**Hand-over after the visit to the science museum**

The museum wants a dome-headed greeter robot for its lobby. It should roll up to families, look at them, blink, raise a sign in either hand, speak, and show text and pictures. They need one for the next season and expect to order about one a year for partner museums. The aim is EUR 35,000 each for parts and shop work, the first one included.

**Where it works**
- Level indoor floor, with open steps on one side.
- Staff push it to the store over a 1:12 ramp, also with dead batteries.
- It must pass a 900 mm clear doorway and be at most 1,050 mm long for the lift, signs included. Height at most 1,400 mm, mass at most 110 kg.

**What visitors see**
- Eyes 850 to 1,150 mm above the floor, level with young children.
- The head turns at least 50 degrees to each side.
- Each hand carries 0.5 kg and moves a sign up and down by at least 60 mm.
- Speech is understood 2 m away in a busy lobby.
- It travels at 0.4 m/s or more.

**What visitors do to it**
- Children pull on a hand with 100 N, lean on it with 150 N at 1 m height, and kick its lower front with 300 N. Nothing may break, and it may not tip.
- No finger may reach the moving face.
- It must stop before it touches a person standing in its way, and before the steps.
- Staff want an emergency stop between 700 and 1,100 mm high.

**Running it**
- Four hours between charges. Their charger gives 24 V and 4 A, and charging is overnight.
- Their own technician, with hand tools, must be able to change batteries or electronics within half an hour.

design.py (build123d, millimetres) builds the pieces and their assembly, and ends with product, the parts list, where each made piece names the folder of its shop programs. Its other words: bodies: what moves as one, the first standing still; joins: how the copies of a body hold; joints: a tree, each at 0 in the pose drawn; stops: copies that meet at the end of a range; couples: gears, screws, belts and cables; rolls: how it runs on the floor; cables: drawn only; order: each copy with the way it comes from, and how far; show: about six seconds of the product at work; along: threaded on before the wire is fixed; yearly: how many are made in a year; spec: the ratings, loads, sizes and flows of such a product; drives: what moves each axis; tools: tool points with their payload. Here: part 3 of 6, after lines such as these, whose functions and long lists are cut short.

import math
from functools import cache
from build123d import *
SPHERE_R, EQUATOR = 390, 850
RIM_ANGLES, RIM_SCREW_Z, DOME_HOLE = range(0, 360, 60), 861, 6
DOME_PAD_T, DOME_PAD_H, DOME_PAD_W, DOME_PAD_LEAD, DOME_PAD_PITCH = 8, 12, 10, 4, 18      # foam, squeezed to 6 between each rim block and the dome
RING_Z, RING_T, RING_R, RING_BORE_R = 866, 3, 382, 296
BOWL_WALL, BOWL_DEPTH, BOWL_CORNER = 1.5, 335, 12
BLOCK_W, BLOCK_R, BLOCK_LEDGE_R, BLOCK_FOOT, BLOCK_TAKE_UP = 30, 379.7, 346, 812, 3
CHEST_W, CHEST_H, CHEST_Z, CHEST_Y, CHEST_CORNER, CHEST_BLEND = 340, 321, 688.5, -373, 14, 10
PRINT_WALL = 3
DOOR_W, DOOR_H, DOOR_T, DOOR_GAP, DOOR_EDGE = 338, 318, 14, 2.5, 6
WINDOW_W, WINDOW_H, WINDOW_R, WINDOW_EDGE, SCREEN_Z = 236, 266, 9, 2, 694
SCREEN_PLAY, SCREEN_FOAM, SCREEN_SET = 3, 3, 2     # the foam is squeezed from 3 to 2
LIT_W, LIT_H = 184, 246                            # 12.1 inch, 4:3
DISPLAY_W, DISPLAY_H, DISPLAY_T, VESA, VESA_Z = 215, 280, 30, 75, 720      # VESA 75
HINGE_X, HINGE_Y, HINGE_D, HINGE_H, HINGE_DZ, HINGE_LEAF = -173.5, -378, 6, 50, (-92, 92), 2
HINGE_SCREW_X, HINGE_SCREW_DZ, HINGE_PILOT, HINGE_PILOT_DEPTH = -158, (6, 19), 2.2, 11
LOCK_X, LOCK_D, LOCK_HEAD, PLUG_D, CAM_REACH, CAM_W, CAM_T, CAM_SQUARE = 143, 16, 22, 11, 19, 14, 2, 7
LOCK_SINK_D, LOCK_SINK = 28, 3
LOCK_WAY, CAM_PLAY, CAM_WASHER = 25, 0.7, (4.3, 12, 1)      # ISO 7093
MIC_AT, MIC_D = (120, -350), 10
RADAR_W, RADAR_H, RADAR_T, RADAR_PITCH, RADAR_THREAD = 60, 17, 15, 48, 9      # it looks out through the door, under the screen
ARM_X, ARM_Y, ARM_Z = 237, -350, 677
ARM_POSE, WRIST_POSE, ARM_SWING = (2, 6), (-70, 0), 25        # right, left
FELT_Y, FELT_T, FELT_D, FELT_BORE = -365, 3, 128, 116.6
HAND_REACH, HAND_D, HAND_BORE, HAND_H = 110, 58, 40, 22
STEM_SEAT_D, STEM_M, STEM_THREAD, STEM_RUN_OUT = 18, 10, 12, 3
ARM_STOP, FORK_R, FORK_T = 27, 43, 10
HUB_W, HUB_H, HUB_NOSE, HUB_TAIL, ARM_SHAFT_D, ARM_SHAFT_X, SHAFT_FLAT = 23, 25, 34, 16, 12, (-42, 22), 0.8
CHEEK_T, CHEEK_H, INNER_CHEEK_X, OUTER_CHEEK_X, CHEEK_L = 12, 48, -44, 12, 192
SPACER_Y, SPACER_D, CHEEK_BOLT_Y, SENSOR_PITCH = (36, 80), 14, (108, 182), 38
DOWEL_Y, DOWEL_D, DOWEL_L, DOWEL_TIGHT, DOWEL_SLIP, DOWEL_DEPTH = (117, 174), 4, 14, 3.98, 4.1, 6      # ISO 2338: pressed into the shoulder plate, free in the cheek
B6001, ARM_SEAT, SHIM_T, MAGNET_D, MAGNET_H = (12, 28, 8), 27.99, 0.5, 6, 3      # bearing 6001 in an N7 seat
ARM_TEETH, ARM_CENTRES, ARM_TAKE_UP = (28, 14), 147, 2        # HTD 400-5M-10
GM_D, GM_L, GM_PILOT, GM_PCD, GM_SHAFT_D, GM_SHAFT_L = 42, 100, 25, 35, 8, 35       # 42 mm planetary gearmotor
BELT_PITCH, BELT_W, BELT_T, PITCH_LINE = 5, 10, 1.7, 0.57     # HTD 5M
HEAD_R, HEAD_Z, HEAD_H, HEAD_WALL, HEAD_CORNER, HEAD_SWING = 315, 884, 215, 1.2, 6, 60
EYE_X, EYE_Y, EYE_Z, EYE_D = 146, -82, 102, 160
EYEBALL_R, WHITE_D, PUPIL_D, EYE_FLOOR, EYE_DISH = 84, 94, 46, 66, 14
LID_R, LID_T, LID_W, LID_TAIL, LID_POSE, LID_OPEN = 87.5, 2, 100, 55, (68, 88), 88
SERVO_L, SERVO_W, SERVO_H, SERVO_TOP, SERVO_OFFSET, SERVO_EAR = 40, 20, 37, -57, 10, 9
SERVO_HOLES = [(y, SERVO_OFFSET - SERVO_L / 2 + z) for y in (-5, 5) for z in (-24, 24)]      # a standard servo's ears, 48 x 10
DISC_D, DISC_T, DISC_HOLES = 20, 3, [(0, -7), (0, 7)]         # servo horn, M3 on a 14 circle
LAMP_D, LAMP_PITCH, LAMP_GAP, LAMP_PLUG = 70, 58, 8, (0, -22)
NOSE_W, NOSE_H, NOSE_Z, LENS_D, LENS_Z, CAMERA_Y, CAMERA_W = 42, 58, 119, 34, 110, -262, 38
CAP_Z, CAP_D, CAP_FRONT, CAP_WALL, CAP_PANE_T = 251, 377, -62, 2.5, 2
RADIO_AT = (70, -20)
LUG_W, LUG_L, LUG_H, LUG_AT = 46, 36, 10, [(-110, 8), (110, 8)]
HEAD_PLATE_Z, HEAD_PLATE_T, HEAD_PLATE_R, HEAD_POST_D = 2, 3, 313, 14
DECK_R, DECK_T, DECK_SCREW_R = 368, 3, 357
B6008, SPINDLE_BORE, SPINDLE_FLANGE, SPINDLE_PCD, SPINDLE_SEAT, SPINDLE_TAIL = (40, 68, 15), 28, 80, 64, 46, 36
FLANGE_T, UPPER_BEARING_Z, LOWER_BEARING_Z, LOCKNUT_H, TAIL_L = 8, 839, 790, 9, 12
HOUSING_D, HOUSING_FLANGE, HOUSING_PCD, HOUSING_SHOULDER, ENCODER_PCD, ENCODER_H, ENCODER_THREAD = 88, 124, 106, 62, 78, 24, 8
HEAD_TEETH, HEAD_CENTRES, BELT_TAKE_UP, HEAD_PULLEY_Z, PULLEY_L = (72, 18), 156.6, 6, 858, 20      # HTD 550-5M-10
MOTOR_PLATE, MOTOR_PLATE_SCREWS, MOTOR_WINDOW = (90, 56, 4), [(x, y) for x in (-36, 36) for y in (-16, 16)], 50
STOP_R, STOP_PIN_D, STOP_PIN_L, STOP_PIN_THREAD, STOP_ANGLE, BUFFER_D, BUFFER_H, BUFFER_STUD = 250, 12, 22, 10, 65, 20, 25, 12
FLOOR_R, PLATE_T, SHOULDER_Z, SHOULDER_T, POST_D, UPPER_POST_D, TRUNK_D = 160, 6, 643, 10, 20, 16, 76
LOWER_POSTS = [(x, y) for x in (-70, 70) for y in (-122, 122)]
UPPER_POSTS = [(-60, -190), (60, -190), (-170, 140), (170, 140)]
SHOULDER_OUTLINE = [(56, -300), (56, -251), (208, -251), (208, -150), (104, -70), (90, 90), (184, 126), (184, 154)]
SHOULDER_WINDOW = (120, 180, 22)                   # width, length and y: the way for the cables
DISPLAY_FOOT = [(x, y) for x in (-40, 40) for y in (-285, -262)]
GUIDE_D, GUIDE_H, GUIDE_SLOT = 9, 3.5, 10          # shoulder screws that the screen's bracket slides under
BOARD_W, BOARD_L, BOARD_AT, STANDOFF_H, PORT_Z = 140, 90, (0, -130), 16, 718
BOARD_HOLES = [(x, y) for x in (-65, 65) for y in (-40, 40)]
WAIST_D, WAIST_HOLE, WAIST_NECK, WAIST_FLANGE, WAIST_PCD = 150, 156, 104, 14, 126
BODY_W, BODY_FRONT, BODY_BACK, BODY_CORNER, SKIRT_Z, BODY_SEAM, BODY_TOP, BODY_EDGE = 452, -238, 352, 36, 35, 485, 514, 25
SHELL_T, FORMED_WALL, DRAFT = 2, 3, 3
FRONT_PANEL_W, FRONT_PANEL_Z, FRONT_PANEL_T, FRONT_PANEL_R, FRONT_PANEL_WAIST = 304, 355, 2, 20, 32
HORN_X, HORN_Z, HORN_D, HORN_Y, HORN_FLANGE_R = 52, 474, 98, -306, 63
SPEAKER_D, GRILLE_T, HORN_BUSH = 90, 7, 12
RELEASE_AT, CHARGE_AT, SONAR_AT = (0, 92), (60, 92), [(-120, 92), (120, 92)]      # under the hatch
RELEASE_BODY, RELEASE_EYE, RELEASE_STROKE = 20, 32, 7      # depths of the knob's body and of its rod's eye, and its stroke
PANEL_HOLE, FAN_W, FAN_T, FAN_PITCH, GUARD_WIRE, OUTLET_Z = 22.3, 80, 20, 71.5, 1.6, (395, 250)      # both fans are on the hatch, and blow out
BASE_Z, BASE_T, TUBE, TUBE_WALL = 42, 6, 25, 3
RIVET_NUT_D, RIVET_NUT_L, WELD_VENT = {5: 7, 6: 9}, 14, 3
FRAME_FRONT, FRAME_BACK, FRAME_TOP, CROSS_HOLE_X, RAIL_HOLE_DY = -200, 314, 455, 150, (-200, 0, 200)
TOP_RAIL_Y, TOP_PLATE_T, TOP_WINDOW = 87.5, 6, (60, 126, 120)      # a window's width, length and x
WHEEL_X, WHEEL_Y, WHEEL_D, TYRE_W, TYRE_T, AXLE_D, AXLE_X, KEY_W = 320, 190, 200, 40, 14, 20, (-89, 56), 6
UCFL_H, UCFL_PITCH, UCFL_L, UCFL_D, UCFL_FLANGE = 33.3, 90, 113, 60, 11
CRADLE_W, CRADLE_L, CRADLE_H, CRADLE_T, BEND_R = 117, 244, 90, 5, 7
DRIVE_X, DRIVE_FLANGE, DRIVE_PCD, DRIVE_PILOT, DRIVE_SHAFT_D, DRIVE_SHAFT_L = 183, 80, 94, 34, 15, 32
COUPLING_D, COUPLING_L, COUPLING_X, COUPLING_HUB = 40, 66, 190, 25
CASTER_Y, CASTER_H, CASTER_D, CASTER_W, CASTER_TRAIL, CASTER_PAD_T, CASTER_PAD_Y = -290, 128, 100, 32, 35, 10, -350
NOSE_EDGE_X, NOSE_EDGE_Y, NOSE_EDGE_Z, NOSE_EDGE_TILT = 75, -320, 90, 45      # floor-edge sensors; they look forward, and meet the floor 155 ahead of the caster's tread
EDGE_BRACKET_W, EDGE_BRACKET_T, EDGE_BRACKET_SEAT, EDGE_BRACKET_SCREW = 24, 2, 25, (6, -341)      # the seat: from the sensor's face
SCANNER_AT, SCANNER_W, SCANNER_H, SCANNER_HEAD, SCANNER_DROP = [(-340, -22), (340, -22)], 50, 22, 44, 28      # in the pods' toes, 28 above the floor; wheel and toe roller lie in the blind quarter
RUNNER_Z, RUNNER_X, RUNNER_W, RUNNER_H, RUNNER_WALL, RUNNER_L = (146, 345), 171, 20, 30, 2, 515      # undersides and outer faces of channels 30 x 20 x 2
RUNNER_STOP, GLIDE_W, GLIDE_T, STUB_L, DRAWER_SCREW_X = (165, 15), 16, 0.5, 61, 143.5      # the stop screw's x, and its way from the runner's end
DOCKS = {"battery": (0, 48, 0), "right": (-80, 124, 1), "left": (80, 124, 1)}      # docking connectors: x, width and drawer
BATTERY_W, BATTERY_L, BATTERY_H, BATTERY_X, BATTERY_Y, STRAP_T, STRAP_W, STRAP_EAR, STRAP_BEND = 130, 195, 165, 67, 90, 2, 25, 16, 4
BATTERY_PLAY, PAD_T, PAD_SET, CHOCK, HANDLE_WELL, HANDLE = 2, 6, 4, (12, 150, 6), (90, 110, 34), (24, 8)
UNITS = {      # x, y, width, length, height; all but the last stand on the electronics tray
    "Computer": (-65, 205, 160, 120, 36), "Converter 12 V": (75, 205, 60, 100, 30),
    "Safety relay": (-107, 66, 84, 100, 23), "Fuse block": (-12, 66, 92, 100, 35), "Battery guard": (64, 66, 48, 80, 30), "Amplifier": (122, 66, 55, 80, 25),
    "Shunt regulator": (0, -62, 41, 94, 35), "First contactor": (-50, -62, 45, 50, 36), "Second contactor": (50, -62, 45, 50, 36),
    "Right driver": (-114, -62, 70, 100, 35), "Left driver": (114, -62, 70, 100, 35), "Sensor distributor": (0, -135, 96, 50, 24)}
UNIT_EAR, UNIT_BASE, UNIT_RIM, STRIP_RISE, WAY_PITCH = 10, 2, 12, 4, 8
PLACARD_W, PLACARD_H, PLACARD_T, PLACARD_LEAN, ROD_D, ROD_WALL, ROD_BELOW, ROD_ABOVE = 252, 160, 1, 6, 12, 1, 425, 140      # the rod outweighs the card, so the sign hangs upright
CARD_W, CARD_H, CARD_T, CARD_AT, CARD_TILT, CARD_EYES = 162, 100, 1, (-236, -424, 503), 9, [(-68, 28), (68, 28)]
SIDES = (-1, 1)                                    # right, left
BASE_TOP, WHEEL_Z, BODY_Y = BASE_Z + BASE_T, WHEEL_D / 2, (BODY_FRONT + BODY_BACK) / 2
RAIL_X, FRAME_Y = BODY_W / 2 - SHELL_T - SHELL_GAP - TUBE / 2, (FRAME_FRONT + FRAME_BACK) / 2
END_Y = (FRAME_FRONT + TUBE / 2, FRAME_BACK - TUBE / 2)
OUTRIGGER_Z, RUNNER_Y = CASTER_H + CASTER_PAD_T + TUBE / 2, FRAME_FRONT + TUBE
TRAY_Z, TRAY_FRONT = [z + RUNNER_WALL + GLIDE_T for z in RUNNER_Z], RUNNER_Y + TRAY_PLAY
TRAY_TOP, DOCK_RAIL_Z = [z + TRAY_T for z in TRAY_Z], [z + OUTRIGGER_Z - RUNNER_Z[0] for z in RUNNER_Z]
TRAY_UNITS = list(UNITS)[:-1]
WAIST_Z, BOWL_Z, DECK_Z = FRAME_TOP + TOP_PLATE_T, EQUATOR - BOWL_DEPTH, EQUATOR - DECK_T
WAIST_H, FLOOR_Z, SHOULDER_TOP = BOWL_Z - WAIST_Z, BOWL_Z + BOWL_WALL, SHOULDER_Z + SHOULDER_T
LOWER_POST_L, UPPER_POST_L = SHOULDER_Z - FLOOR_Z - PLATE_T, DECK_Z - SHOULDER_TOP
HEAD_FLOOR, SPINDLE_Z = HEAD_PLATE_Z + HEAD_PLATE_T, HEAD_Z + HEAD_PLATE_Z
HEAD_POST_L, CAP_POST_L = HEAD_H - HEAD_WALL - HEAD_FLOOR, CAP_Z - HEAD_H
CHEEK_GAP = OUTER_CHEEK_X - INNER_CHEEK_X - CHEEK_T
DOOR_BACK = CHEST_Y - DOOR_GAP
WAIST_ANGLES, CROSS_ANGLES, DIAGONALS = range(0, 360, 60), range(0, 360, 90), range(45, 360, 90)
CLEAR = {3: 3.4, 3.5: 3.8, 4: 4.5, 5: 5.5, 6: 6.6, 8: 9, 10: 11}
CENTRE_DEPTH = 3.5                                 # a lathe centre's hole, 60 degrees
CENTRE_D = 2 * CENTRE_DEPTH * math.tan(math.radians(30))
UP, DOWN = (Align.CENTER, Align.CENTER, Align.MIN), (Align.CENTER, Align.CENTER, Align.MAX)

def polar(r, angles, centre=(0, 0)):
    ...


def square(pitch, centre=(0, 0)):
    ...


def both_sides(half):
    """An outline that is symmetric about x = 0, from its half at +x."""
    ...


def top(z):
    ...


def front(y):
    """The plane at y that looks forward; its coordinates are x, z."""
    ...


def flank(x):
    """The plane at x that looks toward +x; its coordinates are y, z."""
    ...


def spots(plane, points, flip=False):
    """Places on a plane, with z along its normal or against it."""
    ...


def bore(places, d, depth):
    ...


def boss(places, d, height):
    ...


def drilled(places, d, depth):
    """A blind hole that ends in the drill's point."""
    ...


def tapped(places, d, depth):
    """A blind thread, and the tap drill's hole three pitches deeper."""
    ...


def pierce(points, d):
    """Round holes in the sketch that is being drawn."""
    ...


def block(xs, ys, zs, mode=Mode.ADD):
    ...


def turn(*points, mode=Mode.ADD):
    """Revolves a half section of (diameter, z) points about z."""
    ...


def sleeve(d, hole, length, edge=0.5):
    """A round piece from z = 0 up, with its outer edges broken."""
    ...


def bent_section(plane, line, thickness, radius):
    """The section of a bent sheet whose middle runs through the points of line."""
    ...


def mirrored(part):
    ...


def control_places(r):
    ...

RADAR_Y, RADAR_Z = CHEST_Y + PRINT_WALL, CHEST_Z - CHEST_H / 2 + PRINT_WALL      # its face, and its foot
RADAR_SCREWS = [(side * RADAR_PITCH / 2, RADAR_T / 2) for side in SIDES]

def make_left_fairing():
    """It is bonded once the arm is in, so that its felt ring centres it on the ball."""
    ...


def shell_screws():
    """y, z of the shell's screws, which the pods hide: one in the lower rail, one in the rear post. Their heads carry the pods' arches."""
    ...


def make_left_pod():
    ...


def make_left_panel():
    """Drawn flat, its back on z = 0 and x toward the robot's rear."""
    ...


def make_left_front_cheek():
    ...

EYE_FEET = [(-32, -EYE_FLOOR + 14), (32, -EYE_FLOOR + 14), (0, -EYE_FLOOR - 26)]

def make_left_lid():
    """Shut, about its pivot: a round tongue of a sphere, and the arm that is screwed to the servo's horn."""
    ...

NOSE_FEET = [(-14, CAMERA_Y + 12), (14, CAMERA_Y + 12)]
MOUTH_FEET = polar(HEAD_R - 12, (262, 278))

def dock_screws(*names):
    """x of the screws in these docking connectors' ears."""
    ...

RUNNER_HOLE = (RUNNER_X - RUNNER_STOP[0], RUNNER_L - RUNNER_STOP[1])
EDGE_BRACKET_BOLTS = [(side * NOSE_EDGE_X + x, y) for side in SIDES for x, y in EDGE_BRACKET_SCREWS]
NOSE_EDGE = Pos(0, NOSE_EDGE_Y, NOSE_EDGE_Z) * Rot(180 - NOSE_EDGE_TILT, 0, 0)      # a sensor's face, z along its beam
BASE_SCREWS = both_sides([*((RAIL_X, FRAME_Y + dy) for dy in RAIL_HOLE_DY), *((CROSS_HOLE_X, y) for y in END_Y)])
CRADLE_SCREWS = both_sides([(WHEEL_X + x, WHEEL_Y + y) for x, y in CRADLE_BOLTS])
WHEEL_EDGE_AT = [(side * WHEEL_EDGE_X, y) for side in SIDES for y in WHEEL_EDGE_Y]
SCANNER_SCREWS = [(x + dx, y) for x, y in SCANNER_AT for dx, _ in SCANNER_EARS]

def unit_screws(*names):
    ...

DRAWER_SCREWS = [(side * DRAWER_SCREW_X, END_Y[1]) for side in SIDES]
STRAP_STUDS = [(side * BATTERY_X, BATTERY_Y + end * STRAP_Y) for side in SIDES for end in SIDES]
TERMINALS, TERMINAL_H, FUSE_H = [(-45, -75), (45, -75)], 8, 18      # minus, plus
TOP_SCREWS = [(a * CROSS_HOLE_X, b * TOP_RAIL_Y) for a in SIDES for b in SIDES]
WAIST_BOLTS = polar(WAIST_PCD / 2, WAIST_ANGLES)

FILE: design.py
def make_waist_spacer():
    with BuildPart() as p:
        sleeve(WAIST_D, TRUNK_D, WAIST_H, 1)
        turn((WAIST_NECK, WAIST_FLANGE), (WAIST_D, WAIST_FLANGE), (WAIST_D, WAIST_H - WAIST_FLANGE), (WAIST_NECK, WAIST_H - WAIST_FLANGE), mode=Mode.SUBTRACT)
        bore(spots(top(WAIST_H), WAIST_BOLTS), 8, WAIST_H)
    return p.part


# ======================================================================= upper frame
CSK_D = 13.6                                       # ISO 10642 M6


def make_floor_plate():
    with BuildPart() as p:
        with BuildSketch():
            Circle(FLOOR_R)
            pierce([(0, 0)], TRUNK_D)
            pierce(WAIST_BOLTS, CLEAR[8])
            pierce(LOWER_POSTS, CLEAR[6])
            pierce(polar(115, (0, 180)), 60)
        extrude(amount=PLATE_T)
        with Locations(*LOWER_POSTS):
            Cone(CSK_D / 2, 0, CSK_D / 2, align=UP, mode=Mode.SUBTRACT)
    return p.part


ARM_BOLTS, ARM_DOWELS = ([(side * (ARM_X + INNER_CHEEK_X + CHEEK_T / 2), ARM_Y + y) for side in SIDES for y in ys] for ys in (CHEEK_BOLT_Y, DOWEL_Y))
BOARD_SCREWS = [(BOARD_AT[0] + x, BOARD_AT[1] + y) for x, y in BOARD_HOLES]


def make_shoulder_plate():
    """Its wings carry the arms: 100 N on a hand moves the ball 1 mm."""
    with BuildPart() as p:
        with BuildSketch() as flat:
            Polygon(*both_sides(SHOULDER_OUTLINE), align=None)
            fillet(flat.vertices(), 6)
            with Locations((0, SHOULDER_WINDOW[2])):
                RectangleRounded(*SHOULDER_WINDOW[:2], 25, mode=Mode.SUBTRACT)
            pierce(LOWER_POSTS + UPPER_POSTS, CLEAR[6])
            pierce(ARM_BOLTS, 5)
            pierce(ARM_DOWELS, DOWEL_TIGHT)
            pierce(DISPLAY_FOOT, 6)
            pierce(BOARD_SCREWS, 3)
        extrude(amount=SHOULDER_T)
    return p.part


POST_THREAD = 18


def post(d, length, thread):
    with BuildPart() as p:
        sleeve(d, 0, length)
        tapped([Pos(0, 0, length), Rot(180, 0, 0)], thread, POST_THREAD)
    return p.part


@cache
def make_lower_post():
    return post(POST_D, LOWER_POST_L, 6)


@cache
def make_upper_post():
    return post(UPPER_POST_D, UPPER_POST_L, 6)


@cache
def make_head_post():
    return post(HEAD_POST_D, HEAD_POST_L, 5)


DISPLAY_BACK, BRACKET_T = CHEST_Y + SCREEN_SET + DISPLAY_T, 3


def make_display_bracket():
    """With the bezel off, it slides out with the screen, and opens the way to the motion board and the arm drives."""
    y, z = DISPLAY_BACK + BRACKET_T / 2, VESA_Z - SHOULDER_TOP
    with BuildPart() as p:
        extrude(bent_section(Plane.YZ, [(DISPLAY_FOOT[1][1] + 10, BRACKET_T / 2), (y, BRACKET_T / 2), (y, z + VESA / 2 + 12)], BRACKET_T, 4), 55, both=True)
        bore(spots(front(DISPLAY_BACK), square(VESA, (0, z))), CLEAR[4], BRACKET_T)
        with BuildSketch():      # open to the rear, for the shoulder screws
            with Locations(*((x, y + 25.5) for x, y in DISPLAY_FOOT[::2])):
                SlotCenterToCenter(50, GUIDE_SLOT, rotation=90)
        extrude(amount=BRACKET_T, mode=Mode.SUBTRACT)
    return p.part


def make_display():
    """Its back on z = 0."""
    with BuildPart() as p:
        Box(DISPLAY_W, DISPLAY_H, DISPLAY_T, align=UP)
        block((-LIT_W / 2 - 3.5, LIT_W / 2 + 3.5), (-LIT_H / 2 - 3.5, LIT_H / 2 + 3.5), (DISPLAY_T - 2, DISPLAY_T), Mode.SUBTRACT)
        bore(spots(top(0), square(VESA, (0, VESA_Z - SCREEN_Z)), flip=True), 4, 8)
    return p.part


def make_display_glass():
    with BuildPart() as p:
        Box(LIT_W + 4, LIT_H + 4, 2, align=UP)
    return p.part


def make_motion_board():
    with BuildPart() as p:
        with BuildSketch():
            Rectangle(BOARD_W, BOARD_L)
            pierce(BOARD_HOLES, 3.2)
        extrude(amount=1.6)
    return p.part


LAMP_HOLES = [(side * LAMP_PITCH / 2, 0) for side in SIDES]


@cache
def make_lamp_board():
    with BuildPart() as p:
        with BuildSketch():
            Circle(LAMP_D / 2)
            pierce(LAMP_HOLES, 3.2)
        extrude(amount=1.6)
    return p.part


@cache
def make_pillar(d, flats, length):
    """A hexagon pillar with a stud below and a thread above."""
    with BuildPart() as p:
        with BuildSketch():
            RegularPolygon(flats / 2, 6, major_radius=False)
        extrude(amount=length)
        Cylinder(d / 2, 6, align=DOWN)
        bore(spots(top(length), [(0, 0)]), d, 7)
    return p.part


# ======================================================================= belts, motors and bearings
def tip_r(teeth):
    return teeth * BELT_PITCH / (2 * math.pi) - PITCH_LINE


def toothed(teeth, z0, z1):
    """HTD 5M teeth from z0 to z1."""
    with BuildSketch(top(z0)) as rim:
        Circle(tip_r(teeth))
        pierce(polar(tip_r(teeth) - 0.6, [360 * (k + 0.5) / teeth for k in range(teeth)]), 3.1)
    extrude(rim.sketch, z1 - z0)


def belt(teeth, centres):
    """Round a large pulley at the origin and a small one at +y; its teeth, which lie in the grooves, are not drawn"""
    big, small = (tip_r(n) + 0.02 for n in teeth)
    a = math.degrees(math.asin((big - small) / centres))
    with BuildPart() as p:
        for extra, mode in ((BELT_T, Mode.ADD), (0, Mode.SUBTRACT)):
            large, little = polar(big + extra, (a, 270, 180 - a)), polar(small + extra, (180 - a, 90, a), (0, centres))
            with BuildSketch():
                with BuildLine():
                    ThreePointArc(*large)
                    Line(large[2], little[0])
                    ThreePointArc(*little)
                    Line(little[2], large[0])
                make_face()
            extrude(amount=BELT_W, mode=mode)
    return p.part


@cache
def make_arm_belt():
    return belt(ARM_TEETH, ARM_CENTRES)


def make_head_belt():
    return belt(HEAD_TEETH, HEAD_CENTRES)


PULLEY_RIM, PULLEY_SCREW_Z, MOTOR_FLAT = BELT_W + 2, 16.5, 0.5


def small_pulley(teeth, hub, length):
    """Flanged, for the gearmotor's shaft, with a set screw on +y."""
    with BuildPart() as p:
        toothed(teeth, 0, PULLEY_RIM + 1)
        boss([Pos(0, 0, -0.5), Pos(0, 0, PULLEY_RIM)], 2 * tip_r(teeth) + 6, 1)
        boss([Pos(0, 0, PULLEY_RIM)], hub, length - PULLEY_RIM)
        bore([Pos(0, 0, length)], GM_SHAFT_D + 0.02, length + 1)
        bore(spots(front(hub / 2), [(0, PULLEY_SCREW_Z)], flip=True), 4, hub / 2)
    return p.part


@cache
def make_clutch_pulley():
    return small_pulley(ARM_TEETH[1], 28, 30)


def make_head_pinion():
    return small_pulley(HEAD_TEETH[1], 22, PULLEY_L)


@cache
def make_arm_pulley():
    with BuildPart() as p:
        toothed(ARM_TEETH[0], 0, PULLEY_RIM)
        boss([Pos(0, 0, PULLEY_RIM)], 26, PULLEY_L - PULLEY_RIM)
        bore([Pos(0, 0, PULLEY_L)], ARM_SHAFT_D + 0.03, PULLEY_L)
        bore(spots(front(13), [(0, PULLEY_SCREW_Z)], flip=True), 4, 13)
    return p.part

def make_head_pulley():
    holes = polar(SPINDLE_PCD / 2, CROSS_ANGLES)
    with BuildPart() as p:
        toothed(HEAD_TEETH[0], 0, PULLEY_RIM)
        boss([Pos(0, 0, PULLEY_RIM)], SPINDLE_FLANGE, PULLEY_L - PULLEY_RIM)
        bore([Pos(0, 0, PULLEY_L)], SPINDLE_SEAT + 0.05, PULLEY_L)
        bore(spots(top(PULLEY_L), holes), CLEAR[5], PULLEY_L)
        bore(spots(top(0), holes, flip=True), 10, 6)
    return p.part


GM_SCREWS = polar(GM_PCD / 2, DIAGONALS)


@cache
def make_gearmotor():
    """Planetary gearhead, motor and encoder behind the face at z = 0."""
    with BuildPart() as p:
        turn((0, 2), (GM_PILOT, 2), (GM_PILOT, 0), (GM_D, 0), (GM_D, -44), (36, -44), (36, 14 - GM_L), (32, 14 - GM_L), (32, -GM_L), (0, -GM_L))
        bore([Pos(0, 0, 2)], GM_SHAFT_D + 0.1, 14)
        bore(spots(top(0), GM_SCREWS), 4, 10)
    return p.part


@cache
def make_gearmotor_shaft():
    with BuildPart() as p:
        turn((0, -11.9), (GM_SHAFT_D, -11.9), (GM_SHAFT_D, GM_SHAFT_L - 0.5), (GM_SHAFT_D - 1, GM_SHAFT_L), (0, GM_SHAFT_L))
        block((-4, 4), (GM_SHAFT_D / 2 - MOTOR_FLAT, GM_SHAFT_D), (14, GM_SHAFT_L), Mode.SUBTRACT)
    return p.part


@cache
def make_bearing_ring(size, outer):
    d, outside, width = size
    part = d + 0.32 * (outside - d)
    with BuildPart() as p:
        a, b = (part + 0.1, outside) if outer else (d, part)
        turn((a, 0), (b, 0), (b, width), (a, width))
    return p.part


# ======================================================================= head drive
DECK_SCREWS = polar(DECK_SCREW_R, RIM_ANGLES)
HOUSING_SCREWS = polar(HOUSING_PCD / 2, DIAGONALS)
BUFFER_ANGLE = STOP_ANGLE + math.degrees((BUFFER_D + STOP_PIN_D) / 2 / STOP_R)
BUFFERS = polar(STOP_R, (90 - BUFFER_ANGLE, 90 + BUFFER_ANGLE))


def make_deck():
    with BuildPart() as p:
        with BuildSketch():
            Circle(DECK_R)
            pierce([(0, 0)], HOUSING_D + 0.3)
            pierce(HOUSING_SCREWS, CLEAR[5])
            with PolarLocations(DECK_SCREW_R, len(RIM_ANGLES)):
                SlotCenterToCenter(BLOCK_TAKE_UP, CLEAR[5], mode=Mode.SUBTRACT)
            pierce(UPPER_POSTS, CLEAR[6])
            pierce(BUFFERS, CLEAR[6])
            pierce([(0, STOP_R)], 12)
            pierce(polar(262, (180, 222, 270, 318, 358)), 140)
            pierce(polar(268, (62, 118)), 130)
            with Locations((0, HEAD_CENTRES)):     # the motor's plate slides here to tension the belt
                SlotCenterToCenter(BELT_TAKE_UP, MOTOR_WINDOW, rotation=90, mode=Mode.SUBTRACT)
                with Locations(*MOTOR_PLATE_SCREWS):
                    SlotCenterToCenter(BELT_TAKE_UP, CLEAR[4], rotation=90, mode=Mode.SUBTRACT)
        extrude(amount=DECK_T)
    return p.part


def make_head_motor_plate():
    with BuildPart() as p:
        with BuildSketch():
            RectangleRounded(*MOTOR_PLATE[:2], 6)
            pierce([(0, 0)], GM_PILOT + 0.4)
            pierce(GM_SCREWS, CLEAR[4])
            pierce(MOTOR_PLATE_SCREWS, 4)
        extrude(amount=MOTOR_PLATE[2])
    return p.part


HOUSING_TOP, HOUSING_BOTTOM = UPPER_BEARING_Z + B6008[2] - DECK_Z, LOWER_BEARING_Z - DECK_Z
ENCODER_SCREWS = polar(ENCODER_PCD / 2, (0, 180))


def make_spindle_housing():
    """Its flange lies under the deck, at z = 0. The lower bearing is pressed in; the upper one slides in with the spindle, and is bonded."""
    seat, slip, width = B6008[1] - 0.02, B6008[1] + 0.02, B6008[2]      # N7 and H7
    a, b = HOUSING_TOP, HOUSING_BOTTOM
    with BuildPart() as p:
        turn((slip + 1, a), (HOUSING_D - 1, a), (HOUSING_D, a - 0.5), (HOUSING_D, 0), (HOUSING_FLANGE, 0), (HOUSING_FLANGE, -FLANGE_T), (HOUSING_D, -FLANGE_T),
             (HOUSING_D, b + 0.5), (HOUSING_D - 1, b), (seat + 1, b), (seat, b + 0.5), (seat, b + width), (HOUSING_SHOULDER, b + width),
             (HOUSING_SHOULDER, a - width), (slip, a - width), (slip, a - 0.5))
        bore(spots(top(0), HOUSING_SCREWS), 5, FLANGE_T)
        tapped(spots(top(b), ENCODER_SCREWS, flip=True), 3, ENCODER_THREAD)
    return p.part


SPINDLE_SHOULDER, SPINDLE_THREAD = UPPER_BEARING_Z + B6008[2] - SPINDLE_Z, LOWER_BEARING_Z - SPINDLE_Z
SPINDLE_NECK = SPINDLE_THREAD - LOCKNUT_H - 3
SPINDLE_END, SPINDLE_RELIEF, SPINDLE_LEAD_IN = SPINDLE_NECK - TAIL_L, (37.7, SPINDLE_THREAD + 2, SPINDLE_THREAD - 1), 0.6
BEARING_GAP = UPPER_BEARING_Z - LOWER_BEARING_Z - B6008[2]


def make_spindle():
    """Hollow, for the head's cables; the top of its flange is z = 0. Only the upper bearing is pressed on. M40 x 1.5 for a KM8 locknut."""
    d, (root, upper, lower), step = B6008[0], SPINDLE_RELIEF, SPINDLE_SHOULDER - B6008[2]
    tight, slip = d + 0.01, d - 0.02               # k5 and g6
    with BuildPart() as p:
        turn((SPINDLE_BORE + 2, 0), (SPINDLE_FLANGE - 1, 0), (SPINDLE_FLANGE, -0.5), (SPINDLE_FLANGE, -FLANGE_T), (SPINDLE_SEAT, -FLANGE_T), (SPINDLE_SEAT, SPINDLE_SHOULDER),
             (tight, SPINDLE_SHOULDER), (tight, step + 0.5), (slip, step), (slip, upper + SPINDLE_LEAD_IN), (slip - 2 * SPINDLE_LEAD_IN, upper), (root, upper), (root, lower),
             (slip, lower), (slip, SPINDLE_NECK + 1), (d - 2, SPINDLE_NECK), (SPINDLE_TAIL, SPINDLE_NECK),
             (SPINDLE_TAIL, SPINDLE_END + 0.5), (SPINDLE_TAIL - 1, SPINDLE_END), (SPINDLE_BORE + 2, SPINDLE_END), (SPINDLE_BORE, SPINDLE_END + 1), (SPINDLE_BORE, -1))
        bore(spots(top(0), polar(SPINDLE_PCD / 2, [*CROSS_ANGLES, *DIAGONALS])), 5, FLANGE_T)
    return p.part


def make_bearing_spacer():
    """As long as the housing's shoulder, so that the locknut clamps the inner rings and not the balls."""
    with BuildPart() as p:
        sleeve(SPINDLE_SEAT, B6008[0] + 0.1, BEARING_GAP)
    return p.part


def make_locknut():
    with BuildPart() as p:
        turn((B6008[0], 0), (48, 0), (58, -2.5), (58, -LOCKNUT_H), (B6008[0], -LOCKNUT_H))
        with PolarLocations(29, 4):
            Box(5, 6, 2 * LOCKNUT_H, mode=Mode.SUBTRACT)
    return p.part


def make_encoder_case():
    with BuildPart() as p:
        turn((HOUSING_SHOULDER, 0), (HOUSING_D, 0), (HOUSING_D, -ENCODER_H), (HOUSING_SHOULDER, -ENCODER_H))
        bore(spots(top(0), ENCODER_SCREWS), CLEAR[3], ENCODER_H)
    return p.part


def make_encoder_ring():
    with BuildPart() as p:
        sleeve(HOUSING_SHOULDER - 0.6, SPINDLE_TAIL + 0.05, 10)
    return p.part


EYE_SCREWS = [(side * (EYE_X + x), EYE_Y + y) for side in SIDES for x, y in EYE_FEET]
HEAD_PLATE_SCREWS = polar(SPINDLE_PCD / 2, DIAGONALS)


def make_head_plate():
    with BuildPart() as p:
        with BuildSketch():
            Circle(HEAD_PLATE_R)
            pierce([(0, 0)], SPINDLE_BORE + 4)
            pierce([*HEAD_PLATE_SCREWS, *LUG_AT, (0, STOP_R)], CLEAR[5])
            pierce(EYE_SCREWS + NOSE_FEET + MOUTH_FEET, CLEAR[3.5])
            pierce(polar(215, (6, 52, 128, 174)), 145)
            pierce([(0, 135), (0, -140)], 120)
            pierce(both_sides([(95, -62), (98, -232)]), 80)
        extrude(amount=HEAD_PLATE_T)
    return p.part


def make_stop_pin():
    with BuildPart() as p:
        sleeve(STOP_PIN_D, 0, STOP_PIN_L)
        tapped([Pos(0, 0, STOP_PIN_L)], 5, STOP_PIN_THREAD)
    return p.part


@cache
def make_buffer():
    with BuildPart() as p:
        turn((0, -BUFFER_STUD), (6, -BUFFER_STUD), (6, 0), (BUFFER_D, 0), (BUFFER_D, BUFFER_H), (0, BUFFER_H))
    return p.part


@cache
def make_barrel_sensor():
    """M12 x 1, its face on z = 0 and its lead at the other end."""
    with BuildPart() as p:
        turn((0, 0), (10.5, 0), (12, -1), (12, -45), (8, -45), (8, -52), (0, -52))
    return p.part


@cache
def make_servo():
    """In the eye's frame: the output on the x axis, facing +x."""
    ear, zs = SERVO_TOP - SERVO_EAR, (SERVO_OFFSET - SERVO_L, SERVO_OFFSET)
    with BuildPart() as p:
        block((SERVO_TOP - SERVO_H, SERVO_TOP), (-SERVO_W / 2, SERVO_W / 2), zs)
        block((ear - 2.5, ear), (-9, 9), (zs[0] - 7, zs[1] + 7))
        bore(spots(flank(ear), SERVO_HOLES), 3.2, 2.5)
        bore(spots(flank(SERVO_TOP), [(0, 0)]), 6.1, 5)
    return p.part


@cache
def make_servo_output():
    """The shaft with its disc horn, from the servo's top."""
    face = -LID_W / 2 - SERVO_TOP
    with BuildPart() as p:
        turn((0, -4.9), (6.04, -4.9), (6.04, 0.5), (9, 0.5), (9, face - DISC_T), (DISC_D, face - DISC_T), (DISC_D, face), (0, face))
        bore(spots(top(face), DISC_HOLES), 3, DISC_T)
    return p.part


def make_camera():
    with BuildPart() as p:
        Box(CAMERA_W, CAMERA_W, CAMERA_W, align=DOWN)
        turn((0, 0), (LENS_D, 0), (LENS_D, 21), (LENS_D - 6, 21), (LENS_D - 14, 17), (0, 19))
        bore(spots(front(-CAMERA_W / 2), [(0, -28)]), 4, 6)
    return p.part


def make_radio():
    with BuildPart() as p:
        Box(40, 26, 9, align=UP)
    return p.part


# ======================================================================= arm drive. The cheeks are drawn flat: x across the arm's height, y to the rear, z along the shaft
def cheek_plate(length):
    with BuildSketch() as outline:
        with Locations((0, length / 2)):
            Rectangle(CHEEK_H, length)
        fillet(outline.vertices().group_by(Axis.Y)[-1], 4)
        Circle(CHEEK_H / 2)
    extrude(outline.sketch, CHEEK_T)
    seat, width = ARM_SEAT, B6001[2]
    turn((0, 0), (seat - 3, 0), (seat - 3, CHEEK_T - width), (seat, CHEEK_T - width), (seat, CHEEK_T - 0.4), (seat + 0.8, CHEEK_T), (0, CHEEK_T), mode=Mode.SUBTRACT)


SPACER_HOLES = [(0, y) for y in SPACER_Y]
MOTOR_BAY, MOTOR_SINK = 46, 4.5
ARM_MOTOR_SCREWS = polar(GM_PCD / 2, CROSS_ANGLES)      # two beside the belt, two on its middle line: a key reaches all four once it is taut
SENSOR_SCREWS = [(side * SENSOR_PITCH / 2, 0) for side in SIDES]
OUTER_CHEEK_L = SPACER_Y[1] + 12
DOWEL_HOLES = [at for side in SIDES for at in spots(flank(side * CHEEK_H / 2), [(y, CHEEK_T / 2) for y in DOWEL_Y], flip=side < 0)]      # in both edges, so that the cheek serves either arm


@cache
def make_inner_cheek():
    with BuildPart() as p:
        cheek_plate(CHEEK_L)
        bore(spots(top(CHEEK_T), SPACER_HOLES), 5, CHEEK_T)
        block((-CHEEK_H, CHEEK_H), (ARM_CENTRES - MOTOR_BAY / 2, ARM_CENTRES + MOTOR_BAY / 2), (CHEEK_T - MOTOR_SINK, CHEEK_T), Mode.SUBTRACT)
        with BuildSketch():
            with Locations((0, ARM_CENTRES)):      # the motor slides here to tension the belt
                SlotCenterToCenter(ARM_TAKE_UP, GM_PILOT + 0.1, rotation=90)
                SlotCenterToCenter(GM_PCD + ARM_TAKE_UP, CLEAR[4], rotation=90)
                with Locations(*ARM_MOTOR_SCREWS[::2]):
                    SlotCenterToCenter(ARM_TAKE_UP, CLEAR[4], rotation=90)
        extrude(amount=CHEEK_T, mode=Mode.SUBTRACT)
        bore(spots(flank(CHEEK_H / 2), [(y, CHEEK_T / 2) for y in CHEEK_BOLT_Y]), CLEAR[5], CHEEK_H)
        drilled(DOWEL_HOLES, DOWEL_SLIP, DOWEL_DEPTH)
    return p.part


@cache
def make_outer_cheek():
    with BuildPart() as p:
        cheek_plate(OUTER_CHEEK_L)
        bore(spots(top(CHEEK_T), SPACER_HOLES), CLEAR[5], CHEEK_T)
        bore(spots(top(CHEEK_T), SENSOR_SCREWS), 3, CHEEK_T)
    return p.part


@cache
def make_cheek_spacer():
    with BuildPart() as p:
        sleeve(SPACER_D, CLEAR[5], CHEEK_GAP)
    return p.part


FLAT_X = (-24, 8)


@cache
def make_arm_shaft():
    """Along z; a flat on +y for two set screws, and a pocket for the angle sensor's magnet, whose field stainless steel leaves alone."""
    a, b = ARM_SHAFT_X
    d = ARM_SHAFT_D + 0.01                         # k5
    with BuildPart() as p:
        turn((0, a + CENTRE_DEPTH), (CENTRE_D, a), (d - 1.6, a), (d, a + 0.8), (d, b - 0.8), (d - 1.6, b), (MAGNET_D + 0.1, b), (MAGNET_D + 0.1, b - MAGNET_H), (0, b - MAGNET_H))
        block((-d, d), (ARM_SHAFT_D / 2 - SHAFT_FLAT, d), FLAT_X, Mode.SUBTRACT)
    return p.part


HUB_THREAD, HUB_RECESS = STEM_RUN_OUT + STEM_THREAD + 2, (STEM_M + 0.5, STEM_RUN_OUT + 0.5)


@cache
def make_arm_hub():
    """Its forked tail meets the first cheek spacer just past each end of the arm's swing, and takes a visitor's push."""
    angle = 90 - ARM_STOP - math.degrees(math.asin(SPACER_D / 2 / SPACER_Y[0]))
    slope, (inner,) = math.tan(math.radians(angle)), polar(FORK_R, [angle])
    (outer,) = polar(FORK_T, [angle - 90], inner)
    root, throat = (HUB_H / 2, outer[1] - (outer[0] - HUB_H / 2) * slope), (HUB_TAIL / slope, HUB_TAIL)
    with BuildPart() as p:
        with BuildSketch(top(-HUB_W / 2)) as outline:
            Polygon(*both_sides([(HUB_H / 2, -HUB_NOSE), root, outer, inner, throat]), align=None)
            corners = outline.vertices().sort_by(Axis.Y)
            fillet(corners[:2] + corners[6:], 3)
            fillet([outline.vertices().sort_by_distance(q)[0] for q in both_sides([root, throat])], 7)
            pierce([(0, 0)], ARM_SHAFT_D + 0.03)
        extrude(amount=HUB_W)
        tapped(spots(front(-HUB_NOSE), [(0, 0)]), STEM_M, HUB_THREAD)
        drilled(spots(front(-HUB_NOSE), [(0, 0)]), *HUB_RECESS)
        bore(spots(front(HUB_TAIL), [(0, 0)], flip=True), 5, HUB_TAIL)
    return p.part


@cache
def make_shim():
    with BuildPart() as p:
        turn((ARM_SHAFT_D + 0.1, 0), (17, 0), (17, SHIM_T), (ARM_SHAFT_D + 0.1, SHIM_T))
    return p.part


@cache
def make_magnet():
    with BuildPart() as p:
        sleeve(MAGNET_D, 0, MAGNET_H, 0.15)
    return p.part


@cache
def make_angle_sensor():
    with BuildPart() as p:
        with BuildSketch():
            SlotCenterToCenter(SENSOR_PITCH, 9)
            pierce(SENSOR_SCREWS, CLEAR[3])
        extrude(amount=3)
        Cylinder(14, 12, align=UP)
    return p.part


@cache
def make_felt_ring():
    with BuildPart() as p:
        with BuildSketch():
            Circle(FELT_D / 2)
            Circle(FELT_BORE / 2, mode=Mode.SUBTRACT)
        extrude(amount=FELT_T)
    return p.part


# ======================================================================= fittings
@cache
def make_hinge_half(way):
    """The lower (-1) or upper (1) half of a lift-off hinge, about its pin, at the height where they meet."""
    zs, leaf = (0, way * HINGE_H / 2), CHEST_Y - HINGE_Y if way < 0 else DOOR_BACK - HINGE_Y + HINGE_LEAF
    holes = [(HINGE_SCREW_X - HINGE_X, way * dz) for dz in HINGE_SCREW_DZ]
    face = front(leaf - HINGE_LEAF * (way < 0))
    with BuildPart() as p:
        Cylinder(HINGE_D / 2, HINGE_H / 2, align=DOWN if way < 0 else UP)
        block((0, 4.2), (0, 3.7), zs)
        block((3.6, 24), (leaf - HINGE_LEAF, leaf), zs)
        if way < 0:
            Cylinder(1.5, 12, align=UP)
        else:
            Cylinder(1.55, 14, align=UP, mode=Mode.SUBTRACT)
        bore(spots(face, holes, flip=way > 0), 3.3, HINGE_LEAF)
        with Locations(*spots(face, holes, flip=way > 0)):
            Cone(0, 3.05, 3.05, align=DOWN, mode=Mode.SUBTRACT)
    return p.part


LOCK_L = DOOR_T - LOCK_SINK + DOOR_GAP + PRINT_WALL + CAM_PLAY


def make_lock_body():
    """M16 x 1; its head bears on the door at z = 0."""
    with BuildPart() as p:
        turn((PLUG_D + 0.1, 0.2 - LOCK_L), (LOCK_D, 0.2 - LOCK_L), (LOCK_D, 0), (LOCK_HEAD, 0), (LOCK_HEAD - 3, 2), (PLUG_D + 3.1, 2), (PLUG_D + 3.1, 0.9), (PLUG_D + 0.1, 0.9))
    return p.part


def make_lock_plug():
    with BuildPart() as p:
        turn((0, -LOCK_L - 0.1), (PLUG_D, -LOCK_L - 0.1), (PLUG_D, 1), (PLUG_D + 3, 1), (PLUG_D + 3, 2), (0, 2))
        block((-CAM_SQUARE / 2, CAM_SQUARE / 2), (-CAM_SQUARE / 2, CAM_SQUARE / 2), (-LOCK_L - CAM_T, -LOCK_L))
        block((-0.8, 0.8), (-4, 4), (-6, 2), Mode.SUBTRACT)
        bore(spots(top(-LOCK_L - CAM_T), [(0, 0)], flip=True), 4, 10)
    return p.part


def make_lock_cam():
    with BuildPart() as p:
        with BuildSketch():
            with Locations((0, (CAM_W / 2 - CAM_REACH) / 2)):
                SlotOverall(CAM_REACH + CAM_W / 2, CAM_W, rotation=90)
            Rectangle(CAM_SQUARE + 0.2, CAM_SQUARE + 0.2, mode=Mode.SUBTRACT)
        extrude(amount=CAM_T)
    return p.part


def make_microphone():
    with BuildPart() as p:
        Cylinder(MIC_D / 2, 5, align=UP)
    return p.part


def make_radar():
    """Its face on y = 0, and two threads in its foot."""
    with BuildPart() as p:
        Box(RADAR_W, RADAR_T, RADAR_H, align=(Align.CENTER, Align.MIN, Align.MIN))
        fillet(p.edges().filter_by(Axis.Z), 2)
        bore(spots(top(0), RADAR_SCREWS, flip=True), 3, RADAR_THREAD)
    return p.part


@cache
def make_speaker():
    with BuildPart() as p:
        turn((0, -36), (50, -36), (50, -20), (SPEAKER_D - 12, -2), (SPEAKER_D - 12, 0), (SPEAKER_D, 0), (SPEAKER_D, 3), (SPEAKER_D - 14, 3), (24, -12), (0, -8))
    return p.part


@cache
def make_fan():
    with BuildPart() as p:
        with BuildSketch():
            RectangleRounded(FAN_W, FAN_W, 4)
            pierce([(0, 0)], FAN_W - 4)
            Circle(16)
            with PolarLocations(26, 7):
                Rectangle(26, 5, rotation=25)
            pierce(square(FAN_PITCH), CLEAR[4])
        extrude(amount=FAN_T)
    return p.part


@cache
def make_fan_guard():
    with BuildPart() as p:
        with BuildSketch():
            for r in range(FAN_W // 2 - 1, 0, -7):
                Circle(r)
                Circle(r - GUARD_WIRE, mode=Mode.SUBTRACT)
            for a in DIAGONALS[:2]:
                Rectangle(FAN_PITCH * math.sqrt(2), 2 * GUARD_WIRE, rotation=a)
            with Locations(*square(FAN_PITCH)):
                Circle(4.2)
            pierce(square(FAN_PITCH), CLEAR[4])
        extrude(amount=GUARD_WIRE)
    return p.part


PANEL_DEPTH, PANEL_NUT = 36, 27


@cache
def make_panel_device(head, height, neck=0):
    """A 22 mm panel device, M22 x 1, its bezel on z = 0; with a neck it is a mushroom button."""
    with BuildPart() as p:
        turn((0, -PANEL_DEPTH), (19, -PANEL_DEPTH), (19, -14), (22, -14), (22, 0), (28, 0), (26, 3), (0, 3))
        boss([Pos(0, 0, 3)], min(head, 16), height)
        if neck:
            boss([Pos(0, 0, 3 + neck)], head, height - neck)
        fillet(p.edges().group_by(Axis.Z)[-1], min(height / 3, 5))
    return p.part


def make_release_knob():
    """Its rod ends in a swivel eye, through which the wire between the two brake levers runs."""
    with BuildPart() as p:
        add(make_panel_device(32, 24, 14))
        split(bisect_by=top(-RELEASE_BODY))
        with Locations((0, 0, -RELEASE_BODY)):
            Cylinder(2.5, RELEASE_EYE - RELEASE_BODY - 3, align=DOWN)
        with BuildSketch(flank(0)):
            with Locations((0, -RELEASE_EYE)):
                Circle(4)
                Circle(2, mode=Mode.SUBTRACT)
        extrude(amount=1.5, both=True)
    return p.part


# ======================================================================= standard fasteners
def hexagon(flats, z0, z1, mode=Mode.ADD):
    with BuildSketch(top(z0)) as shape:
        RegularPolygon(flats / 2, 6, major_radius=False)
    extrude(shape.sketch, z1 - z0, mode=mode)


def shank(d, length):
    tip = min(0.12 * d, 0.6)
    return (0, -length), (d - 2 * tip, -length), (d, tip - length)


@cache
def make_cap_screw(d, length):
    head, key = {3: (5.5, 2.5), 4: (7, 3), 5: (8.5, 4), 6: (10, 5), 8: (13, 6)}[d]
    with BuildPart() as p:
        turn(*shank(d, length), (d, 0), (head, 0), (head, 0.9 * d), (0.9 * head, d), (0, d))
        hexagon(key, 0.45 * d, d, Mode.SUBTRACT)
    return p.part


@cache
def make_button_screw(d, length):
    head, key = {3: (5.7, 2), 4: (7.6, 2.5), 5: (9.5, 3), 6: (10.5, 4)}[d]
    high = 0.55 * d
    with BuildPart() as p:
        turn(*shank(d, length), (d, 0), (head, 0), (head, 0.15 * high), (0.9 * head, 0.4 * high), (0.5 * head, high), (0, high))
        hexagon(key, 0.4 * high, high, Mode.SUBTRACT)
    return p.part


@cache
def make_countersunk_screw(d, length):
    with BuildPart() as p:
        turn(*shank(d, length), (d, -0.62 * d), (2.24 * d, 0), (0, 0))
        hexagon(4, -2.5, 0, Mode.SUBTRACT)
    return p.part


@cache
def make_hex_bolt(d, length):
    flats, high = {8: (13, 5.3), 10: (16, 6.4)}[d]
    with BuildPart() as p:
        turn(*shank(d, length), (d, 0), (0, 0))
        hexagon(flats, 0, high)
    return p.part


@cache
def make_nut(d, flats, high):
    with BuildPart() as p:
        hexagon(flats, 0, high)
        Cylinder(d / 2, high, align=UP, mode=Mode.SUBTRACT)
    return p.part


@cache
def make_lock_nut(d):
    flats, body, high = {6: (10, 5.2, 7), 10: (16, 8.4, 11.4)}[d]
    with BuildPart() as p:
        hexagon(flats, 0, body)
        Cylinder(0.47 * flats, high, align=UP)
        Cylinder(d / 2, high, align=UP, mode=Mode.SUBTRACT)
    return p.part


@cache
def make_rivet_nut(d, head=0):
    """Flush with the wall at z = 0, or with a spacer head. The bulge that forms behind the wall is left out"""
    with BuildPart() as p:
        Cylinder(RIVET_NUT_D[d] / 2, RIVET_NUT_L, align=DOWN)
        if head:
            Cylinder(d + 2, head, align=UP)
        bore([Pos(0, 0, head)], d, head + RIVET_NUT_L)
        bore([Pos(0, 0, head)], d + 0.4, head + 5)
    return p.part


@cache
def make_shoulder_screw(d, length):
    """Its shoulder bears on z = 0."""
    with BuildPart() as p:
        turn(*shank(d, length), (d, 0), (GUIDE_D, 0), (GUIDE_D, GUIDE_H), (16, GUIDE_H), (16, GUIDE_H + 3), (0, GUIDE_H + 3))
        hexagon(4, GUIDE_H, GUIDE_H + 3, Mode.SUBTRACT)
    return p.part


@cache
def make_washer(hole, d, t):
    with BuildPart() as p:
        turn((hole, 0), (d, 0), (d, t), (hole, t))
    return p.part


@cache
def make_set_screw(d, length):
    with BuildPart() as p:
        turn(*shank(d, length), (d, 0), (0, 0))
        hexagon(d / 2, -0.39 * length, 0, Mode.SUBTRACT)
    return p.part


@cache
def make_stud(d, length):
    with BuildPart() as p:
        turn(*shank(d, length), (d, 0), (0, 0))
    return p.part


@cache
def make_dowel(d, length):
    with BuildPart() as p:
        sleeve(d, 0, length, 0.1 * d)
    return p.part


@cache
def make_tapping_screw(d, length):
    with BuildPart() as p:
        turn((0, -length), (0.2 * d, -length), (d, 0.8 * d - length), (d, 0), (1.89 * d, 0), (1.89 * d, 0.48 * d), (1.25 * d, 0.83 * d), (0, 0.83 * d))
        for turned in (0, 90):
            with Locations(Pos(0, 0, 0.83 * d) * Rot(0, 0, turned)):
                Box(d, 0.2 * d, 0.9 * d, mode=Mode.SUBTRACT)
    return p.part


@cache
def make_countersunk_tapping_screw(d, length):
    with BuildPart() as p:
        turn((0, -length), (0.2, -length), (d, 1.2 * d - length), (d, -d / 2), (2 * d, 0), (0, 0))
    return p.part


@cache
def make_insert(d, length):
    with BuildPart() as p:
        turn((d, 0), (d + 1, 0), (d + 1, -length), (d, -length))
    return p.part


@cache
def make_clinch_stud(d, length):
    with BuildPart() as p:
        turn((0, 0), (d, 0), (d, length - 0.5), (d - 1, length), (0, length))
    return p.part


@cache
def make_clinch_nut():
    with BuildPart() as p:
        turn((4, -0.9), (5.4, -0.9), (5.4, 0), (7.9, 0), (7.9, 2), (4, 2))
    return p.part


# ======================================================================= right-hand pieces
def make_right_fairing():
    return mirrored(make_left_fairing())


def make_right_pod():
    return mirrored(make_left_pod())


def make_right_panel():
    return mirrored(make_left_panel())


def make_right_front_cheek():
    return mirrored(make_left_front_cheek())


def make_right_lid():
    return mirrored(make_left_lid())


# ======================================================================= where things stand. Pairs are listed right, left
OVER, ALONG_X, ALONG_Y = Rot(180, 0, 0), Rot(0, 90, 0), Rot(0, 0, 90)
OUTWARD = [Rot(0, 0, 180), Rot(0, 0, 0)]
SPHERE, HEAD, CASTER = Pos(0, 0, EQUATOR), Pos(0, 0, HEAD_Z), Pos(0, CASTER_Y, CASTER_H)
WHEELS = [Pos(side * WHEEL_X, WHEEL_Y, WHEEL_Z) * out * Plane.YZ.location for side, out in zip(SIDES, OUTWARD)]
FLANGES = [wheel * Rot(0, a, 0) * Pos(0, 0, -CRADLE_W / 2) * ALONG_Y for wheel in WHEELS for a in (0, 180)]
DRIVES, COUPLINGS = ([wheel * Pos(0, 0, x - WHEEL_X) for wheel in WHEELS] for x in (DRIVE_X, COUPLING_X))
DRIVE_CASES = [at * out for at, out in zip(DRIVES, OUTWARD)]      # both release levers to the rear
CROSS_RAILS = [*(Pos(0, y, BASE_TOP + TUBE / 2) * OVER for y in END_Y), *(Pos(0, side * TOP_RAIL_Y, FRAME_TOP - TUBE / 2) for side in SIDES)]
RUNNERS = [Pos(side * RUNNER_X, RUNNER_Y, z + RUNNER_H / 2) * Rot(0, 90 + side * 90, 0) for z in RUNNER_Z for side in SIDES]
GLIDES = [Pos(side * (RUNNER_X - (RUNNER_W + RUNNER_WALL) / 2), RUNNER_Y, z + RUNNER_WALL) for z in RUNNER_Z for side in SIDES]
RUNNER_STOPS = [Pos(side * RUNNER_STOP[0], RUNNER_Y + RUNNER_HOLE[1], z + RUNNER_H) for z in RUNNER_Z for side in SIDES]
PLUGS = {name: Pos(x, TRAY_FRONT, TRAY_TOP[k]) for name, (x, _, k) in DOCKS.items()}
SOCKETS = {name: Pos(x, RUNNER_Y, DOCK_RAIL_Z[k] + TUBE / 2) for name, (x, _, k) in DOCKS.items()}
SOCKET_EARS = [Pos(x, END_Y[0], SOCKETS[name].position.Z) for name in DOCKS for x in dock_screws(name)]
BATTERIES = [Pos(side * BATTERY_X, BATTERY_Y, TRAY_TOP[0]) for side in SIDES]
CHOCKS = [at * Pos(side * ((BATTERY_W + CHOCK[0]) / 2 + BATTERY_PLAY), 0, 0) for at, side in zip(BATTERIES, SIDES)]
FUSE = BATTERIES[1] * Pos(*TERMINALS[1], BATTERY_H + TERMINAL_H)
BOARD_Z = SHOULDER_TOP + STANDOFF_H
EDGE_BRACKETS = [Pos(side * NOSE_EDGE_X, 0, 0) for side in SIDES]
EDGE_SENSORS = [*(at * NOSE_EDGE for at in EDGE_BRACKETS), *spots(top(SKIRT_Z), WHEEL_EDGE_AT, flip=True)]
SCANNERS = spots(top(BASE_TOP), SCANNER_AT)
UNIT_AT = {name: Pos(x, y, TRAY_TOP[1] if name in TRAY_UNITS else BASE_TOP) for name, (x, y, *_) in UNITS.items()}
CORNERS = [Pos(x * (BODY_W / 2 - BODY_CORNER), y, BODY_SEAM) * Rot(0, 0, a)
           for x, y, a in zip((1, -1, -1, 1), [BODY_BACK - BODY_CORNER] * 2 + [BODY_FRONT + BODY_CORNER] * 2, CROSS_ANGLES)]
HATCH, HORNS = front(BODY_BACK + SHELL_T), front(BODY_FRONT - FRONT_PANEL_T)
DEVICES = spots(front(BODY_BACK), [RELEASE_AT, CHARGE_AT, *SONAR_AT], flip=True)

CONTROLS, CONTROL_NUTS = ([SPHERE * at for at in control_places(math.sqrt(r ** 2 - rim ** 2))]      # on the curved wall the bezel bears on the hole's edge, and the nut with its corners
                          for r, rim in ((SPHERE_R, PANEL_HOLE / 2), (SPHERE_R - BOWL_WALL, PANEL_NUT / math.sqrt(3))))
FANS = spots(front(BODY_BACK), [(0, z) for z in OUTLET_Z])
HORN_MOUTHS = spots(front(HORN_Y), [(side * HORN_X, HORN_Z) for side in SIDES])
DOOR, SCREEN = front(DOOR_BACK).location * Pos(0, CHEST_Z), front(DISPLAY_BACK).location * Pos(0, SCREEN_Z)
LOCK, HINGES = DOOR * Pos(LOCK_X, 0, DOOR_T - LOCK_SINK), [Pos(HINGE_X, HINGE_Y, CHEST_Z + dz) for dz in HINGE_DZ]
CAM = LOCK * Pos(0, 0, -LOCK_L - CAM_T - 0.1)
MIC, RADAR = Pos(*MIC_AT, CHEST_Z - CHEST_H / 2 + 2), Pos(0, RADAR_Y, RADAR_Z)
SHOULDERS = [Pos(side * ARM_X, ARM_Y, ARM_Z) for side in SIDES]
ARMS = [shoulder * Rot(a, 0, 0) for shoulder, a in zip(SHOULDERS, ARM_POSE)]
MODULES, SHAFTS = ([at * Rot(0, side * 90, 0) for at, side in zip(frames, SIDES)] for frames in (SHOULDERS, ARMS))      # z outward, y to the rear
ARM_MOTORS = [module * Pos(0, ARM_CENTRES, INNER_CHEEK_X) for module in MODULES]
ARM_PULLEY_X, CHEEK_FACE_X = INNER_CHEEK_X + CHEEK_T + SHIM_T, OUTER_CHEEK_X + CHEEK_T
ARM_PINIONS = [motor * Pos(0, 0, CHEEK_T + 1) for motor in ARM_MOTORS]
ARM_BEARING_X = (INNER_CHEEK_X + CHEEK_T - B6001[2], OUTER_CHEEK_X)
HANDS = [arm * Pos(0, -HAND_REACH, 0) * Rot(0, a, 0) for arm, a in zip(ARMS, WRIST_POSE)]
HEAD_MOTOR, HEAD_PINION = Pos(0, HEAD_CENTRES, DECK_Z - MOTOR_PLATE[2]), Pos(0, HEAD_CENTRES, HEAD_PULLEY_Z)
HOME_SENSOR = Pos(0, STOP_R, SPINDLE_Z - STOP_PIN_L - 2)
EYES = [HEAD * Pos(side * EYE_X, EYE_Y, EYE_Z) for side in SIDES]
LIDS = [eye * Rot(-a, 0, 0) for eye, a in zip(EYES, LID_POSE)]
SERVOS, LID_HUBS = ([at * out for at, out in zip(frames, OUTWARD)] for frames in (EYES, LIDS))
LAMPS = [eye * front(PRINT_WALL + LAMP_GAP + 1.6 - EYE_FLOOR).location for eye in EYES]
CAMERA, RADIO = HEAD * front(CAMERA_Y).location * Pos(0, LENS_Z), HEAD * Pos(*RADIO_AT, CAP_Z + CAP_WALL)
SIGN = Pos((HANDS[1] * Pos(0, 0, HAND_H / 2)).position) * Rot(-PLACARD_LEAN, 0, 0)
PLACARD_DROP = ROD_D / 2 * math.tan(math.radians(PLACARD_LEAN + ARM_POSE[1]))      # its lower edge lies on the ring
CARD = Pos(CARD_AT) * Rot(90, 0, CARD_TILT)
RIM_BLOCKS = [SPHERE * Rot(0, 0, a) for a in RIM_ANGLES]
DOME_PADS = [at * Pos(BLOCK_R, (side * DOME_PAD_PITCH - DOME_PAD_W) / 2, RING_Z - 0.5 - EQUATOR) * Rot(-90, 0, 0) for at in RIM_BLOCKS for side in SIDES]


def within(frames, places):
    return [frame * place for frame in frames for place in places]


def bearing_on(r, z, length):
    """A set screw on +y whose tip lies at radius r."""
    return spots(front(r + length), [(0, z)], flip=True)


def on_flanks(x):
    return [at for side in SIDES for at in spots(flank(side * x), shell_screws(), flip=side < 0)]


FIXINGS = {      # what is fixed: the standard part, and its places. Set screws, hand stems and the running gear's screws are set with thread locker
    "base nuts": ("Rivet nut M6", spots(top(BASE_TOP), BASE_SCREWS, flip=True)),
    "dock nuts": ("Rivet nut M6", SOCKET_EARS),
    "drawer nuts": ("Rivet nut M5", [at for z in RUNNER_Z for at in spots(top(z), DRAWER_SCREWS)]),
    "top plate nuts": ("Rivet nut M6", spots(top(FRAME_TOP), TOP_SCREWS)),
    "shell nuts": ("Rivet nut M5", on_flanks(RAIL_X + TUBE / 2)),
    "base": ("Button screw M6x20", spots(top(BASE_Z), BASE_SCREWS, flip=True)),
    "edge brackets": ("Cap screw M4x8", spots(top(CASTER_H - EDGE_BRACKET_T), EDGE_BRACKET_BOLTS, flip=True)),
    "nose edge sensors": ("Sensor nut M12", within(EDGE_SENSORS[:2], [Pos(0, 0, -EDGE_BRACKET_SEAT), Pos(0, 0, -EDGE_BRACKET_SEAT - EDGE_BRACKET_T) * OVER])),
    "wheel edge sensors": ("Sensor nut M12", spots(top(BASE_TOP), WHEEL_EDGE_AT)),
    "scanners": ("Cap screw M4x8", spots(top(BASE_TOP + 3), SCANNER_SCREWS)),
    "distributor": ("Cap screw M3x5", spots(top(BASE_TOP + UNIT_BASE), unit_screws("Sensor distributor"))),
    "strap studs": ("Clinch stud M6x16", spots(top(TRAY_Z[0]), STRAP_STUDS)),
    "straps": ("Lock nut M6", spots(top(TRAY_TOP[0] + STRAP_T), STRAP_STUDS)),
    "cradles": ("Cap screw M6x12", spots(top(BASE_TOP + CRADLE_T), CRADLE_SCREWS)),
    "flanges": ("Hex bolt M10x30", within(FLANGES, spots(top(-CRADLE_T), [(0, side * UCFL_PITCH / 2) for side in SIDES], flip=True))),
    "flange nuts": ("Lock nut M10", within(FLANGES, spots(top(UCFL_FLANGE), [(0, side * UCFL_PITCH / 2) for side in SIDES]))),
